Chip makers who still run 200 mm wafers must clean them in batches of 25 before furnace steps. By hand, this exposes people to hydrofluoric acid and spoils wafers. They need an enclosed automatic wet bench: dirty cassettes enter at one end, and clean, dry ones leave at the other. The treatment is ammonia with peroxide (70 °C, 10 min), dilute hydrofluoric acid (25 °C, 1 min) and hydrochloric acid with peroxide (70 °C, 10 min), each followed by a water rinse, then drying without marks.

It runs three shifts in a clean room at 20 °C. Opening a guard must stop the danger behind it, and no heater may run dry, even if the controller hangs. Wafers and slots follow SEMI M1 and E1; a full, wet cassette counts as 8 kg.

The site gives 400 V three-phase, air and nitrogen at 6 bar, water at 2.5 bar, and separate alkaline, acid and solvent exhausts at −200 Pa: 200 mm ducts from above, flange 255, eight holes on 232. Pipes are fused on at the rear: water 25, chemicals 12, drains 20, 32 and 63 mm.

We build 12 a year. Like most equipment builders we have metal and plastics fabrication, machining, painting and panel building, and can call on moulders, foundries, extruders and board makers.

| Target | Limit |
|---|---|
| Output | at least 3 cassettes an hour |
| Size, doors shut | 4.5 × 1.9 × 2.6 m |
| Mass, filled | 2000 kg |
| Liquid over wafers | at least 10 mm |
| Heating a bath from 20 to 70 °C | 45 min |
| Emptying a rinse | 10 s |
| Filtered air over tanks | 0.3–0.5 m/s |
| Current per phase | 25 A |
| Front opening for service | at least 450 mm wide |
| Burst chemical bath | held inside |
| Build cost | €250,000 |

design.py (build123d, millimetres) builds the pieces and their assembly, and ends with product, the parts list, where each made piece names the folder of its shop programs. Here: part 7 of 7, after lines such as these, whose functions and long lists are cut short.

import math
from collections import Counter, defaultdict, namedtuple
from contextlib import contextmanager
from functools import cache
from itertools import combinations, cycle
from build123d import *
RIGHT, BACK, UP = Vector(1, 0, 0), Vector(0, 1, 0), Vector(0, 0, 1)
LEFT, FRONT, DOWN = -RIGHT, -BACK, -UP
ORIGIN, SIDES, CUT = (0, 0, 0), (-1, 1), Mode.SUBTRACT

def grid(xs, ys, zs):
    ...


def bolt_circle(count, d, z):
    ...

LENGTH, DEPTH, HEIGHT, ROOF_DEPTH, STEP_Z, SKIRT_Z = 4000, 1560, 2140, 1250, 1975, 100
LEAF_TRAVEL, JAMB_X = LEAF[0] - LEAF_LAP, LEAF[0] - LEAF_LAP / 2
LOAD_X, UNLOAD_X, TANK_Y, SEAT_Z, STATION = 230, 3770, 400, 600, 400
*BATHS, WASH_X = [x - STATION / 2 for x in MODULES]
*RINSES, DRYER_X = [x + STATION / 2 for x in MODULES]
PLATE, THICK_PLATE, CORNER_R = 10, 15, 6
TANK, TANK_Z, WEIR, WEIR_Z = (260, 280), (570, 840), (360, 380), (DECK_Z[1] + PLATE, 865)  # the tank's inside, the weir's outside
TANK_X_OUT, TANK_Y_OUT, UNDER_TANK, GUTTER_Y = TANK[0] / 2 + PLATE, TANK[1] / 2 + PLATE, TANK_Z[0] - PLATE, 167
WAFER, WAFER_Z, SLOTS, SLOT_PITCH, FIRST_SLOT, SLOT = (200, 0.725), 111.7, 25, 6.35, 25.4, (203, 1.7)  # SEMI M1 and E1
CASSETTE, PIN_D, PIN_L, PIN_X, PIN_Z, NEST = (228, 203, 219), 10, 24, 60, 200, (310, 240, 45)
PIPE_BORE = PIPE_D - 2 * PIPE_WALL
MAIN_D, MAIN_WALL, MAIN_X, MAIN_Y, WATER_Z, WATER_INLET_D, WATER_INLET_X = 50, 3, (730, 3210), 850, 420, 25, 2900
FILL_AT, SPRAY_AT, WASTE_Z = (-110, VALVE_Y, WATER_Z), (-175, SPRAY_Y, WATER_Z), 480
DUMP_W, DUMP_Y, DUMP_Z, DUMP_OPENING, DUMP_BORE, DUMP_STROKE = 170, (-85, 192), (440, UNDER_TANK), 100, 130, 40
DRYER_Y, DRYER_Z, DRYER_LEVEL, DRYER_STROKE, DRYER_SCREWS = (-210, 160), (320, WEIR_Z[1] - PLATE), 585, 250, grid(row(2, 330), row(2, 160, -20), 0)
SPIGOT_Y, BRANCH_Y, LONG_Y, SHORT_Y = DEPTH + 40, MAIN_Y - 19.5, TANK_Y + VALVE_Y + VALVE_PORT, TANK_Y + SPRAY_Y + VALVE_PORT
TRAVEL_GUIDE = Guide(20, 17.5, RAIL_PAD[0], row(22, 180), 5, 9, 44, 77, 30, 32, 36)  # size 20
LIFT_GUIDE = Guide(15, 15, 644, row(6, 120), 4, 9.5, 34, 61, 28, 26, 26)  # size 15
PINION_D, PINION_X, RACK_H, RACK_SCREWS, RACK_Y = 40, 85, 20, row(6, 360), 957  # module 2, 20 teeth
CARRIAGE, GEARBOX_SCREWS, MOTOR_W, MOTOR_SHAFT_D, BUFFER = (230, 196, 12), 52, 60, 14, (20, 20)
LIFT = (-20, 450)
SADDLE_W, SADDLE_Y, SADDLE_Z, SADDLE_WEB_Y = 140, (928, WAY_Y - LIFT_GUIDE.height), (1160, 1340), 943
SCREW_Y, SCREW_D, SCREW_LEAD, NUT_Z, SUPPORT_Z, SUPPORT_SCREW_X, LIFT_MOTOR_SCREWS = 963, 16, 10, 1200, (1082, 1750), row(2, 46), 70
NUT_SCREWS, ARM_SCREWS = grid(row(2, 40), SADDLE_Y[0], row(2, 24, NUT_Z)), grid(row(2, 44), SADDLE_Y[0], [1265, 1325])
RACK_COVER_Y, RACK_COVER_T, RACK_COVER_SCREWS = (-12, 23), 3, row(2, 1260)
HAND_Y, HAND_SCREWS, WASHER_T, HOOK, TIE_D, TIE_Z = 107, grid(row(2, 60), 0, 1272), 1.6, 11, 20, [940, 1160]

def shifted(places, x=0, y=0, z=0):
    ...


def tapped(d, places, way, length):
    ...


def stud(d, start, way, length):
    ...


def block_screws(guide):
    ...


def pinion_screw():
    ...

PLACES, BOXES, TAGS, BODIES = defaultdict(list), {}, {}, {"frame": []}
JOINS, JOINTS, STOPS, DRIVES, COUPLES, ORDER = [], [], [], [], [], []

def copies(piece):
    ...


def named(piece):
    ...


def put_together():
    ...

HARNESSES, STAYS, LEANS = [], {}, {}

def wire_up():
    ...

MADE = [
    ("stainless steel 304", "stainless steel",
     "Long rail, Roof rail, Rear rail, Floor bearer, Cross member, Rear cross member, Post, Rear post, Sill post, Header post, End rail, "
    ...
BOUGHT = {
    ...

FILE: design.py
    "terminal blocks 2.5 mm2, 15 ways with bridges": [("Fan terminals", "grey plastic", "PA6", 150)],
    "two-tier sensor terminal blocks, 48 ways with bridges": [("Sensor terminals", "grey plastic", "PA6", 240)],
    "power supply 230 V to 24 V 20 A": [("Power supply", "aluminium", "aluminium 5052-H32", 1200)],
    "electronic fuse module 24 V, eight channels of 1 to 4 A, with 0 V terminals": [("Fuse module", "light grey plastic", "PA6", 250)],
    "programmable controller 24 V 8 W with CANopen, Ethernet, 24 digital, 6 analogue and 3 counter inputs": [("Controller", "dark grey plastic", "PC-ABS", 400)],
    "CANopen module 24 V 4 W, 16 outputs, 4 counters, Modbus": [("Output module", "dark grey plastic", "PC-ABS", 320)],
    "safety controller 24 V 5 W, ten two-channel inputs, six safe outputs with test pulses, six lock outputs": [("Safety controller", "yellow plastic", "PC-ABS", 520)],
    "safety input module 24 V 3 W, twelve two-channel inputs, with five outputs and a two-pole safe output of 2 A": [("Safety input module", "yellow plastic", "PC-ABS", 320)],
    "servo drive 230 V 400 W with CANopen and safe torque off": [("Servo drive", "black plastic", "PC-ABS", 800)],
    "stepper drive for five motors, 24 V, with CANopen and safe torque off": [("Stepper drive", "black plastic", "PC-ABS", 700)],
    "rail holder for a circuit board 72 wide": [("Board holder", "green plastic", "PVC", 70)],
    "filter regulator with gauge and shut-off, 6 to 4 bar, for a rail": [("Air regulator", "aluminium", "aluminium A380", 450)],
    "clean gas regulator with gauge and 0.003 micron filter, 6 to 2 bar, for a rail": [("Nitrogen regulator", "stainless steel", "stainless steel 316L", 1100)],
    "valve island, 30 outlets, 24 V 0.35 W each, CANopen": [("Valve island", "light grey plastic", "PBT-GF30", 2200)],
    "block of six clean gas solenoid valves with throttles, 24 V 1 W each, CANopen": [("Nitrogen valve block", "light grey plastic", "PBT-GF30", 700)],
    "rubber buffer 20 x 20 with stud M8": [("Buffer", "black rubber", "rubber NBR", 18, stud(8, ORIGIN, DOWN, 10))],
    "stainless profile rail guide size 20, 3840 long, fluoride black chromed, blocks with wipers and nipples for PFPE grease": [
        ("Travel rail", "blackened steel", "stainless steel 420", 8500),
        ("Travel block", "blackened steel", "stainless steel 420", 300, tapped(5, block_screws(TRAVEL_GUIDE), DOWN, 8)),
    ],
    "stainless profile rail guide size 15, 644 long, fluoride black chromed, blocks with wipers and nipples for PFPE grease": [
        ("Lift rail", "blackened steel", "stainless steel 420", 930),
        ("Lift block", "blackened steel", "stainless steel 420", 180, tapped(4, block_screws(LIFT_GUIDE), DOWN, 8)),
    ],
    "stainless rack and pinion set, module 2, 20 teeth, hardened, fluoride black chromed": [
        ("Rack", "blackened steel", "stainless steel 420", 6500, tapped(4, grid(RACK_COVER_SCREWS, 0, RACK_H), DOWN, 8)),
        ("Pinion", "blackened steel", "stainless steel 420", 190, tapped(5, [pinion_screw()], LEFT, 6)),
    ],
    "servo motor 400 W, 230 V, absolute encoder, 1.3 N m brake, with planetary gearbox 10:1": [
        ("Travel motor", "black paint", "aluminium 6061-T6", 2700, tapped(5, bolt_circle(4, GEARBOX_SCREWS, 0), UP, 11)),
        ("Travel motor shaft", "steel", "steel C45", 90),
    ],
    "stop pin 16 x 45 with a PU sleeve, stud M8": [("Lift stop", "black plastic", "stainless steel 304", 45, stud(8, ORIGIN, DOWN, 10))],
    "servo motor 400 W, 230 V, absolute encoder, 1.3 N m brake": [
        ("Lift motor", "black paint", "aluminium 6061-T6", 1700, tapped(5, bolt_circle(4, LIFT_MOTOR_SCREWS, 0), DOWN, 11)),
        ("Lift motor shaft", "steel", "steel C45", 80),
    ],
    "bellows coupling 32 x 40 with clamp hubs, bores 14 and 10": [("Coupling", "aluminium", "aluminium 6061-T6", 70)],
    "stainless ball screw 16 x 10, fluoride black chromed, with wiper-sealed nut in its housing, fixed and floating supports": [
        ("Ball screw", "blackened steel", "stainless steel 420", 1050),
        ("Ball nut", "blackened steel", "stainless steel 420", 420, tapped(5, shifted(NUT_SCREWS, y=SADDLE_WEB_Y - SADDLE_Y[0] - SCREW_Y), BACK, 12)),
        ("Screw support", "blackened steel", "stainless steel 420", 350),
    ],
    "energy chain 45 x 29 inside, radius 100, self-supporting over 2 m, with end brackets": [
        ("Energy chain", "black plastic", "PA6", 1300),
        ("Chain bracket", "stainless steel", "stainless steel 304", 35),
    ],
    "ISO4017 M5x35": [("Hexagon screw M5x35", "stainless steel", "stainless steel 316")],
    "ISO7089 M6": [("Washer M6", "stainless steel", "nickel alloy C-22")],
    "ISO4026 M5x6": [("Set screw M5x6", "stainless steel")],
    "ISO7380 M4x8": [("Button screw M4x8", "stainless steel", "stainless steel 316")],
    "ISO7380 M4x16": [("Button screw M4x16", "stainless steel", "stainless steel 316")],
    "ISO7380 M5x8": [("Button screw M5x8", "stainless steel", "stainless steel 316")],
    "ISO7380 M5x12": [("Button screw M5x12", "stainless steel", "stainless steel 316")],
    "ISO7380 M5x16": [("Button screw M5x16", "stainless steel", "stainless steel 316")],
    "ISO7380 M5x25": [("Button screw M5x25", "stainless steel", "stainless steel 316")],
    "ISO4762 M4x10": [("Cap screw M4x10", "stainless steel", "stainless steel 316")],
    "ISO4762 M4x12": [("Cap screw M4x12", "stainless steel", "stainless steel 316")],
    "ISO4762 M4x20": [("Cap screw M4x20", "stainless steel", "stainless steel 316")],
    "ISO4762 M4x30": [("Cap screw M4x30", "stainless steel", "stainless steel 316")],
    "ISO4762 M5x16": [("Cap screw M5x16", "stainless steel", "stainless steel 316")],
    "ISO4762 M5x20": [("Cap screw M5x20", "stainless steel", "stainless steel 316")],
    "ISO4762 M5x25": [("Cap screw M5x25", "stainless steel", "stainless steel 316")],
    "ISO4762 M5x30": [("Cap screw M5x30", "stainless steel", "stainless steel 316")],
    "ISO4762 M6x16": [("Cap screw M6x16", "stainless steel", "stainless steel 316")],
    "ISO4762 M6x20": [
        ("Cap screw M6x20", "stainless steel", "stainless steel 316"),
        ("Alloy screw M6x20", "stainless steel", "nickel alloy C-22"),
        ("Plastic screw M6x20", "beige plastic", "PEEK"),
    ],
    "ISO4762 M6x40": [("Cap screw M6x40", "stainless steel", "stainless steel 316")],
    "ISO4762 M8x20": [("Cap screw M8x20", "stainless steel", "stainless steel 316")],
    "ISO4762 M6x25": [("Plastic screw M6x25", "beige plastic", "PEEK")],
    "ISO4762 M6x30": [("Plastic screw M6x30", "beige plastic", "PEEK")],
}


def list_pieces():
    pieces = {name: {"folder": name.lower().replace(" ", "_"), "material": material, "finish": finish} for material, finish, names in MADE for name in names.split(", ")}
    for unit, parts in BOUGHT.items():
        for name, *words in parts:
            pieces[name] = {"bought": unit, **dict(zip(("finish", "material", "grams", "threads"), words))}
    pieces["Wafer"]["prop"] = True
    return pieces


if __name__ == "__main__":
    put_together()
    wire_up()
    assembly = Compound(children=[
        *copies("Long rail"),  # Long rail
        *copies("Roof rail"),  # Roof rail
        *copies("Rear rail"),  # Rear rail
        *copies("Floor bearer"),  # Floor bearer
        *copies("Cross member"),  # Cross member
        *copies("Rear cross member"),  # Rear cross member
        *copies("Post"),  # Post
        *copies("Rear post"),  # Rear post
        *copies("Sill post"),  # Sill post
        *copies("Header post"),  # Header post
        *copies("End rail"),  # End rail
        *copies("Window rail"),  # Window rail
        *copies("Window jamb"),  # Window jamb
        *copies("Left window jamb"),  # Left window jamb
        *copies("Ceiling ledge"),  # Ceiling ledge
        *copies("End ledge"),  # End ledge
        *copies("Castor pad"),  # Castor pad
        *copies("Foot pad"),  # Foot pad
        *copies("Levelling foot"),  # Levelling foot
        *copies("Castor stem"),  # Castor stem
        *copies("Floor sheet"),  # Floor sheet
        *copies("Back wall"),  # Back wall
        *copies("Front skin"),  # Front skin
        *copies("Loading end skin"),  # Loading end skin
        *copies("Unloading end skin"),  # Unloading end skin
        *copies("Step riser"),  # Step riser
        *copies("Step skin"),  # Step skin
        *copies("Rear skin"),  # Rear skin
        *copies("Mullion"),  # Mullion
        *copies("Hinge jamb"),  # Hinge jamb
        *copies("Striker"),  # Striker
        *copies("Lock plate"),  # Lock plate
        *copies("Door track"),  # Door track
        *copies("Sliding door"),  # Sliding door
        *copies("Front cover"),  # Front cover
        *copies("Tall cover"),  # Tall cover
        *copies("Short cover"),  # Short cover
        *copies("Cover button"),  # Cover button
        *copies("Cover cleat"),  # Cover cleat
        *copies("Loading door"),  # Loading door
        *copies("Window pane"),  # Window pane
        *copies("Low door"),  # Low door
        *copies("Gas panel door"),  # Gas panel door
        *copies("Cabinet door"),  # Cabinet door
        *copies("Left instrument plate"),  # Left instrument plate
        *copies("Right instrument plate"),  # Right instrument plate
        *copies("Screen plate"),  # Screen plate
        *copies("Nameplate"),  # Nameplate
        *copies("Ceiling pan"),  # Ceiling pan
        *copies("Knife edge"),  # Knife edge
        *copies("Fan hood"),  # Fan hood
        *copies("Hood front"),  # Hood front
        *copies("Hood back"),  # Hood back
        *copies("Well wall"),  # Well wall
        *copies("Well rim"),  # Well rim
        *copies("Well post"),  # Well post
        *copies("Well ledge"),  # Well ledge
        *copies("Fan strap"),  # Fan strap
        *copies("Inlet ring"),  # Inlet ring
        *copies("Fan guard"),  # Fan guard
        *copies("Loading roof panel"),  # Loading roof panel
        *copies("Middle roof panel"),  # Middle roof panel
        *copies("Unloading roof panel"),  # Unloading roof panel
        *copies("Roof rib"),  # Roof rib
        *copies("Roof clip"),  # Roof clip
        *copies("Rail liner"),  # Rail liner
        *copies("Ledge liner"),  # Ledge liner
        *copies("Apron liner"),  # Apron liner
        *copies("Mullion liner"),  # Mullion liner
        *copies("Left corner liner"),  # Left corner liner
        *copies("Right corner liner"),  # Right corner liner
        *copies("End liner"),  # End liner
        *copies("Jamb liner"),  # Jamb liner
        *copies("Middle ceiling liner"),  # Middle ceiling liner
        *copies("Loading ceiling liner"),  # Loading ceiling liner
        *copies("Unloading ceiling liner"),  # Unloading ceiling liner
        *copies("Cross duct"),  # Cross duct
        *copies("Riser duct"),  # Riser duct
        *copies("Exhaust stub"),  # Exhaust stub
        *copies("Stub flange"),  # Stub flange
        *copies("Stub foot"),  # Stub foot
        *copies("Damper boss"),  # Damper boss
        *copies("Damper bush"),  # Damper bush
        *copies("Damper shaft"),  # Damper shaft
        *copies("Damper blade"),  # Damper blade
        *copies("Alkali plenum front"),  # Alkali plenum front
        *copies("Acid plenum front"),  # Acid plenum front
        *copies("Solvent plenum front"),  # Solvent plenum front
        *copies("Alkali plenum back"),  # Alkali plenum back
        *copies("Acid plenum back"),  # Acid plenum back
        *copies("Solvent plenum back"),  # Solvent plenum back
        *copies("Plenum foot"),  # Plenum foot
        *copies("Plenum top"),  # Plenum top
        *copies("Plenum baffle"),  # Plenum baffle
        *copies("Sink lug"),  # Sink lug
        *copies("Bulkhead"),  # Bulkhead
        *copies("Dryer bulkhead"),  # Dryer bulkhead
        *copies("Lane screen"),  # Lane screen
        *copies("Leak tray"),  # Leak tray
        *copies("Kerb"),  # Kerb
        *copies("Pump shelf"),  # Pump shelf
        *copies("Alcohol shelf"),  # Alcohol shelf
        *copies("Shelf rib"),  # Shelf rib
        *copies("Filter stand"),  # Filter stand
        *copies("Fascia"),  # Fascia
        *copies("Tank bearer"),  # Tank bearer
        *copies("Perforated deck"),  # Perforated deck
        *copies("Dryer deck"),  # Dryer deck
        *copies("Load deck"),  # Load deck
        *copies("Deck leg"),  # Deck leg
        *copies("Cassette seat"),  # Cassette seat
        *copies("Leak sensor holder"),  # Leak sensor holder
        *copies("Tank wall"),  # Tank wall
        *copies("Flow plate"),  # Flow plate
        *copies("Rinse grid"),  # Rinse grid
        *copies("Bath floor"),  # Bath floor
        *copies("Rinse floor"),  # Rinse floor
        *copies("Bath gutter"),  # Bath gutter
        *copies("Rinse gutter"),  # Rinse gutter
        *copies("Overflow chute"),  # Overflow chute
        *copies("Weir"),  # Weir
        *copies("Bath weir"),  # Bath weir
        *copies("Vortex plate"),  # Vortex plate
        *copies("Hand wash floor"),  # Hand wash floor
        *copies("Dump box"),  # Dump box
        *copies("Dump flange"),  # Dump flange
        *copies("Dump cap"),  # Dump cap
        *copies("Dump door"),  # Dump door
        *copies("Pipe nipple"),  # Pipe nipple
        *copies("Fill riser"),  # Fill riser
        *copies("Dosing riser"),  # Dosing riser
        *copies("Drain riser"),  # Drain riser
        *copies("Overflow pipe"),  # Overflow pipe
        *copies("Suction pipe"),  # Suction pipe
        *copies("Spray loop"),  # Spray loop
        *copies("Pipe cap"),  # Pipe cap
        *copies("Blow loop"),  # Blow loop
        *copies("Blow loop cap"),  # Blow loop cap
        *copies("Wash standpipe"),  # Wash standpipe
        *copies("Hand wash elbow"),  # Hand wash elbow
        *copies("Standpipe"),  # Standpipe
        *copies("Dryer elbow"),  # Dryer elbow
        *copies("Water header"),  # Water header
        *copies("Header cap"),  # Header cap
        *copies("Water pipe"),  # Water pipe
        *copies("Water branch"),  # Water branch
        *copies("Water inlet"),  # Water inlet
        *copies("Drain pipe"),  # Drain pipe
        *copies("Drain casing"),  # Drain casing
        *copies("Dryer drain pipe"),  # Dryer drain pipe
        *copies("Chemical pipe"),  # Chemical pipe
        *copies("Feed casing"),  # Feed casing
        *copies("Waste pipe"),  # Waste pipe
        *copies("Tail pipe"),  # Tail pipe
        *copies("Tray drain pipe"),  # Tray drain pipe
        *copies("Dryer tray pipe"),  # Dryer tray pipe
        *copies("Plenum drain pipe"),  # Plenum drain pipe
        *copies("Cable sleeve"),  # Cable sleeve
        *copies("Bath lid"),  # Bath lid
        *copies("Dryer lid"),  # Dryer lid
        *copies("Lid knuckle"),  # Lid knuckle
        *copies("Lid bearing post"),  # Lid bearing post
        *copies("Lid motor post"),  # Lid motor post
        *copies("Lid pin"),  # Lid pin
        *copies("Dryer floor"),  # Dryer floor
        *copies("Dryer side"),  # Dryer side
        *copies("Dryer port side"),  # Dryer port side
        *copies("Dryer end"),  # Dryer end
        *copies("Dryer top"),  # Dryer top
        *copies("Dryer lug"),  # Dryer lug
        *copies("Vapour bar"),  # Vapour bar
        *copies("Dryer cradle"),  # Dryer cradle
        *copies("Cradle rod"),  # Cradle rod
        *copies("Cradle bush"),  # Cradle bush
        *copies("Cradle yoke"),  # Cradle yoke
        *copies("Tie bar"),  # Tie bar
        *copies("End tie bar"),  # End tie bar
        *copies("Floor tie comb"),  # Floor tie comb
        *copies("Roof tie comb"),  # Roof tie comb
        *copies("Hose arm"),  # Hose arm
        *copies("Cabinet box"),  # Cabinet box
        *copies("Cabinet floor"),  # Cabinet floor
        *copies("Cabinet roof"),  # Cabinet roof
        *copies("Mounting bar"),  # Mounting bar
        *copies("Mounting plate"),  # Mounting plate
        *copies("Gas plate"),  # Gas plate
        *copies("Interlock board"),  # Interlock board
        *copies("Beam leg"),  # Beam leg
        *copies("Leg foot"),  # Leg foot
        *copies("Robot beam"),  # Robot beam
        *copies("Rail pad"),  # Rail pad
        *copies("Rack pad"),  # Rack pad
        *copies("Beam end stop"),  # Beam end stop
        *copies("Carriage plate"),  # Carriage plate
        *copies("Column foot"),  # Column foot
        *copies("Column"),  # Column
        *copies("Way plate"),  # Way plate
        *copies("Motor shelf"),  # Motor shelf
        *copies("Column cap"),  # Column cap
        *copies("Column cover"),  # Column cover
        *copies("Saddle"),  # Saddle
        *copies("Arm flange"),  # Arm flange
        *copies("Arm neck"),  # Arm neck
        *copies("Arm cap"),  # Arm cap
        *copies("Arm tube"),  # Arm tube
        *copies("Arm lug"),  # Arm lug
        *copies("Hand plate"),  # Hand plate
        *copies("Hand tie"),  # Hand tie
        *copies("Chain trough"),  # Chain trough
        *copies("Chain lug"),  # Chain lug
        *copies("Castor fork"),  # Castor fork
        *copies("Castor wheel"),  # Castor wheel
        *copies("Grommet"),  # Grommet
        *copies("Cable grommet"),  # Cable grommet
        *copies("Flush pull"),  # Flush pull
        *copies("Recessed grip"),  # Recessed grip
        *copies("Lock barrel"),  # Lock barrel
        *copies("Lock plug"),  # Lock plug
        *copies("Lock cam"),  # Lock cam
        *copies("Magnet"),  # Magnet
        *copies("Door tag"),  # Door tag
        *copies("Door switch"),  # Door switch
        *copies("Guard lock"),  # Guard lock
        *copies("Lock pin"),  # Lock pin
        *copies("Lap seal"),  # Lap seal
        *copies("Bow handle"),  # Bow handle
        *copies("Hinge base"),  # Hinge base
        *copies("Hinge leaf"),  # Hinge leaf
        *copies("Pivot base"),  # Pivot base
        *copies("Pivot leaf"),  # Pivot leaf
        *copies("Temperature controller"),  # Temperature controller
        *copies("Process timer"),  # Process timer
        *copies("Exhaust gauge"),  # Exhaust gauge
        *copies("Filter gauge"),  # Filter gauge
        *copies("Stop button"),  # Stop button
        *copies("Stop guard"),  # Stop guard
        *copies("Buzzer"),  # Buzzer
        *copies("Push button"),  # Push button
        *copies("Ring nut"),  # Ring nut
        *copies("Touchscreen"),  # Touchscreen
        *copies("Tower base"),  # Tower base
        *copies("Green lamp"),  # Green lamp
        *copies("Amber lamp"),  # Amber lamp
        *copies("Red lamp"),  # Red lamp
        *copies("Air filter"),  # Air filter
        *copies("Pan gasket"),  # Pan gasket
        *copies("Fan motor"),  # Fan motor
        *copies("Fan wheel"),  # Fan wheel
        *copies("Exhaust sensor"),  # Exhaust sensor
        *copies("Duct clip"),  # Duct clip
        *copies("Damper knob"),  # Damper knob
        *copies("Thumb screw"),  # Thumb screw
        *copies("Cassette sensor"),  # Cassette sensor
        *copies("Leak sensor"),  # Leak sensor
        *copies("Level sensor"),  # Level sensor
        *copies("Temperature probe"),  # Temperature probe
        *copies("Bubbler"),  # Bubbler
        *copies("Door seal"),  # Door seal
        *copies("Cap seal"),  # Cap seal
        *copies("Stem seal"),  # Stem seal
        *copies("Dump cylinder"),  # Dump cylinder
        *copies("Dump rod"),  # Dump rod
        *copies("Pump"),  # Pump
        *copies("Heater"),  # Heater
        *copies("Flow switch"),  # Flow switch
        *copies("Filter"),  # Filter
        *copies("Valve"),  # Valve
        *copies("Dosing valve"),  # Dosing valve
        *copies("Drain manifold"),  # Drain manifold
        *copies("Inlet valve"),  # Inlet valve
        *copies("Tray valve"),  # Tray valve
        *copies("Casing seal"),  # Casing seal
        *copies("Spray nozzle"),  # Spray nozzle
        *copies("Lid motor"),  # Lid motor
        *copies("Lid motor shaft"),  # Lid motor shaft
        *copies("Dryer actuator"),  # Dryer actuator
        *copies("Dryer actuator rod"),  # Dryer actuator rod
        *copies("Alcohol canister"),  # Alcohol canister
        *copies("Flame detector"),  # Flame detector
        *copies("Vapour detector"),  # Vapour detector
        *copies("Extinguisher"),  # Extinguisher
        *copies("Carrier side"),  # Carrier side
        *copies("Carrier end"),  # Carrier end
        *copies("Carrier rim"),  # Carrier rim
        *copies("Carrier comb"),  # Carrier comb
        *copies("Carrier pin"),  # Carrier pin
        *copies("Wafer"),  # Wafer
        *copies("Sleeve seal"),  # Sleeve seal
        *copies("Cable gland"),  # Cable gland
        *copies("Gland nut"),  # Gland nut
        *copies("Bulkhead union"),  # Bulkhead union
        *copies("Earth stud"),  # Earth stud
        *copies("Device rail"),  # Device rail
        *copies("Short device rail"),  # Short device rail
        *copies("Wire duct"),  # Wire duct
        *copies("Short wire duct"),  # Short wire duct
        *copies("Mains terminals"),  # Mains terminals
        *copies("Isolator"),  # Isolator
        *copies("Isolator handle"),  # Isolator handle
        *copies("Residual current device"),  # Residual current device
        *copies("Heater breaker"),  # Heater breaker
        *copies("Circuit breaker"),  # Circuit breaker
        *copies("Contactor"),  # Contactor
        *copies("Heater relay"),  # Heater relay
        *copies("Pump relay module"),  # Pump relay module
        *copies("Power terminals"),  # Power terminals
        *copies("Fan terminals"),  # Fan terminals
        *copies("Sensor terminals"),  # Sensor terminals
        *copies("Power supply"),  # Power supply
        *copies("Fuse module"),  # Fuse module
        *copies("Controller"),  # Controller
        *copies("Output module"),  # Output module
        *copies("Safety controller"),  # Safety controller
        *copies("Safety input module"),  # Safety input module
        *copies("Servo drive"),  # Servo drive
        *copies("Stepper drive"),  # Stepper drive
        *copies("Board holder"),  # Board holder
        *copies("Air regulator"),  # Air regulator
        *copies("Nitrogen regulator"),  # Nitrogen regulator
        *copies("Valve island"),  # Valve island
        *copies("Nitrogen valve block"),  # Nitrogen valve block
        *copies("Buffer"),  # Buffer
        *copies("Travel rail"),  # Travel rail
        *copies("Travel block"),  # Travel block
        *copies("Lift rail"),  # Lift rail
        *copies("Lift block"),  # Lift block
        *copies("Rack"),  # Rack
        *copies("Rack cover"),  # Rack cover
        *copies("Front rail shroud"),  # Front rail shroud
        *copies("Rear rail shroud"),  # Rear rail shroud
        *copies("Pinion"),  # Pinion
        *copies("Travel motor"),  # Travel motor
        *copies("Travel motor shaft"),  # Travel motor shaft
        *copies("Lift stop"),  # Lift stop
        *copies("Lift motor"),  # Lift motor
        *copies("Lift motor shaft"),  # Lift motor shaft
        *copies("Coupling"),  # Coupling
        *copies("Ball screw"),  # Ball screw
        *copies("Ball nut"),  # Ball nut
        *copies("Screw support"),  # Screw support
        *copies("Energy chain"),  # Energy chain
        *copies("Chain bracket"),  # Chain bracket
        *copies("Hexagon screw M5x35"),  # Hexagon screw M5x35
        *copies("Washer M6"),  # Washer M6
        *copies("Set screw M5x6"),  # Set screw M5x6
        *copies("Button screw M4x8"),  # Button screw M4x8
        *copies("Button screw M4x16"),  # Button screw M4x16
        *copies("Button screw M5x8"),  # Button screw M5x8
        *copies("Button screw M5x12"),  # Button screw M5x12
        *copies("Button screw M5x16"),  # Button screw M5x16
        *copies("Button screw M5x25"),  # Button screw M5x25
        *copies("Cap screw M4x10"),  # Cap screw M4x10
        *copies("Cap screw M4x12"),  # Cap screw M4x12
        *copies("Cap screw M4x20"),  # Cap screw M4x20
        *copies("Cap screw M4x30"),  # Cap screw M4x30
        *copies("Cap screw M5x16"),  # Cap screw M5x16
        *copies("Cap screw M5x20"),  # Cap screw M5x20
        *copies("Cap screw M5x25"),  # Cap screw M5x25
        *copies("Cap screw M5x30"),  # Cap screw M5x30
        *copies("Cap screw M6x16"),  # Cap screw M6x16
        *copies("Cap screw M6x20"),  # Cap screw M6x20
        *copies("Cap screw M6x40"),  # Cap screw M6x40
        *copies("Cap screw M8x20"),  # Cap screw M8x20
        *copies("Alloy screw M6x20"),  # Alloy screw M6x20
        *copies("Plastic screw M6x20"),  # Plastic screw M6x20
        *copies("Plastic screw M6x25"),  # Plastic screw M6x25
        *copies("Plastic screw M6x30"),  # Plastic screw M6x30
    ])

    # Supplies: 400 V three-phase, 25 A, comes by the mains cable to the isolator; 24 V 20 A, with its 0 V earthed, from the cabinet's
    # power supply; air and nitrogen at 6 bar come to the gas panel, and are let down to 4 and 2 bar.
    # Heaters (230 V 13 A each): contactors, breaker, solid-state relay. Pumps (230 V 0.6 A): contactors, breaker, pump relay.
    # Fans (230 V 1.4 A): contactors, breaker. Only the 24 V supply stays on after a stop.
    # Travel and lift motors, with brakes: servo drives (230 V, and 24 V 0.8 A for logic and brake), by a power cable and an
    # encoder cable each in the energy chain.
    # Lid motors and dryer actuator (24 V 1.5 A): stepper drive. Valves and dump cylinders: by hoses from the valve island,
    # which hangs with the nitrogen valves on a bus cable from the controller.
    # Leak, level and flow sensors: sensor terminals, and on to the controller and the interlock board, which stops a bath's heater
    # and pump. Probes, flow meters, cassette sensors, screen, buttons, instruments and tower: controller.
    # The safety controller has two zones. An unlocked end door or a lifted end cover takes only the robot's torque away (STO_A, STO_B).
    # The stop button, an unlocked front leaf, a leak or high level (TIGHT), lost exhaust (SUCTION), vapour or flame also drops both
    # contactors, each by an output of its own (SAFE_A, SAFE_B), the steppers' torque (HALT_A, HALT_B) and the valves' supply.
    # Flame sets off the extinguisher. A guard lock is released only when the robot stands and the lids are shut.
    product = {
        "name": "enclosed automatic wet bench",
        "yearly": 12,
        "pieces": list_pieces(),
        "bodies": BODIES,
        "joins": JOINS,
        "joints": JOINTS,
        "stops": STOPS,
        "couples": COUPLES,
        "drives": DRIVES,
        "rolls": {"along": list(RIGHT), "wheels": [[f"wheel {n}", copy] for n, copy in enumerate(named("Castor wheel"), 1)]},
        "tools": [{"on": "Hand plate-1", "at": [LOAD_X + PIN_X, TANK_Y - HAND_Y - PLATE / 2, SEAT_Z + PIN_Z - PIN_D], "payload_kg": 8}],
        "fills": [{"in": floor, "of": "water", "litres": 21} for floor in (*named("Bath floor"), *named("Rinse floor"), "Dryer floor-1")],
        "harnesses": HARNESSES,
        "order": ORDER,
        "show": [
            {"move": {"lift": LIFT[1], "lid 1": 90, **{f"fan {n}": 720 for n in (1, 2, 3)}, **{f"left door {n}": LEAF_TRAVEL for n in (1, 2, 3)}}, "seconds": 1},
            {"move": {"travel": BATHS[0] - LOAD_X}, "seconds": 0.5},
            {"move": {"lift": 0}, "seconds": 0.6},
            {"move": {"lift": LIFT[1]}, "seconds": 0.6},
            {"move": {"travel": RINSES[0] - LOAD_X}, "seconds": 0.5},
            {"move": {"lift": 0, "lid 1": 0}, "seconds": 0.6},
            {"move": {"lift": LIFT[1], "dump 1": DUMP_STROKE, "lid 4": 90, "dryer lift": DRYER_STROKE}, "seconds": 0.6},
            {"move": {"travel": DRYER_X - LOAD_X, "dump 1": 0, "dryer lift": 0}, "seconds": 1.4},
            {"move": {"lift": 0}, "seconds": 0.6},
        ],
        "spec": {
            "size": [LENGTH, DEPTH, None],
            "grams": 1500000,
            "volts": 400,
            "watts": 12000,
            "wafer": WAFER[0],
            "bar": 2.5,
            "range_c": [20, 70],
            "hot": dict.fromkeys(named("Heater"), 85),  # the insulated body, at the thermostat's limit
            "flows": [
                {"of": "water", "bar": 2.5, "bore": PIPE_BORE - 1, "in": [WATER_INLET_X, SPIGOT_Y - 5, WATER_Z], "out": [RINSES[0] + FILL_AT[0], TANK_Y + FILL_AT[1], UNDER_TANK + 5]},
                {"of": "water", "bar": 0.04, "bore": 40, "in": [RINSES[0], TANK_Y + 40, TANK_Z[0] - 2], "out": [RINSES[0], SPIGOT_Y - 5, WASTE_Z], "open": {"dump 1": DUMP_STROKE}},
            ],
            "meets": ["NH4OH", "H2O2", "HF", "HCl", "IPA", "DI water"],
            "wetted": [copy for piece in ("Bath floor", "Rinse floor", "Tank wall", "Flow plate", "Rinse grid", "Dump door", "Dryer floor", "Hand plate", "Carrier side", "Carrier end", "Carrier comb") for copy in named(piece)],
            "mates": [["Carrier comb-3", "wafer slots 200"], ["Wafer-1", "wafer 200"]],
        },
    }
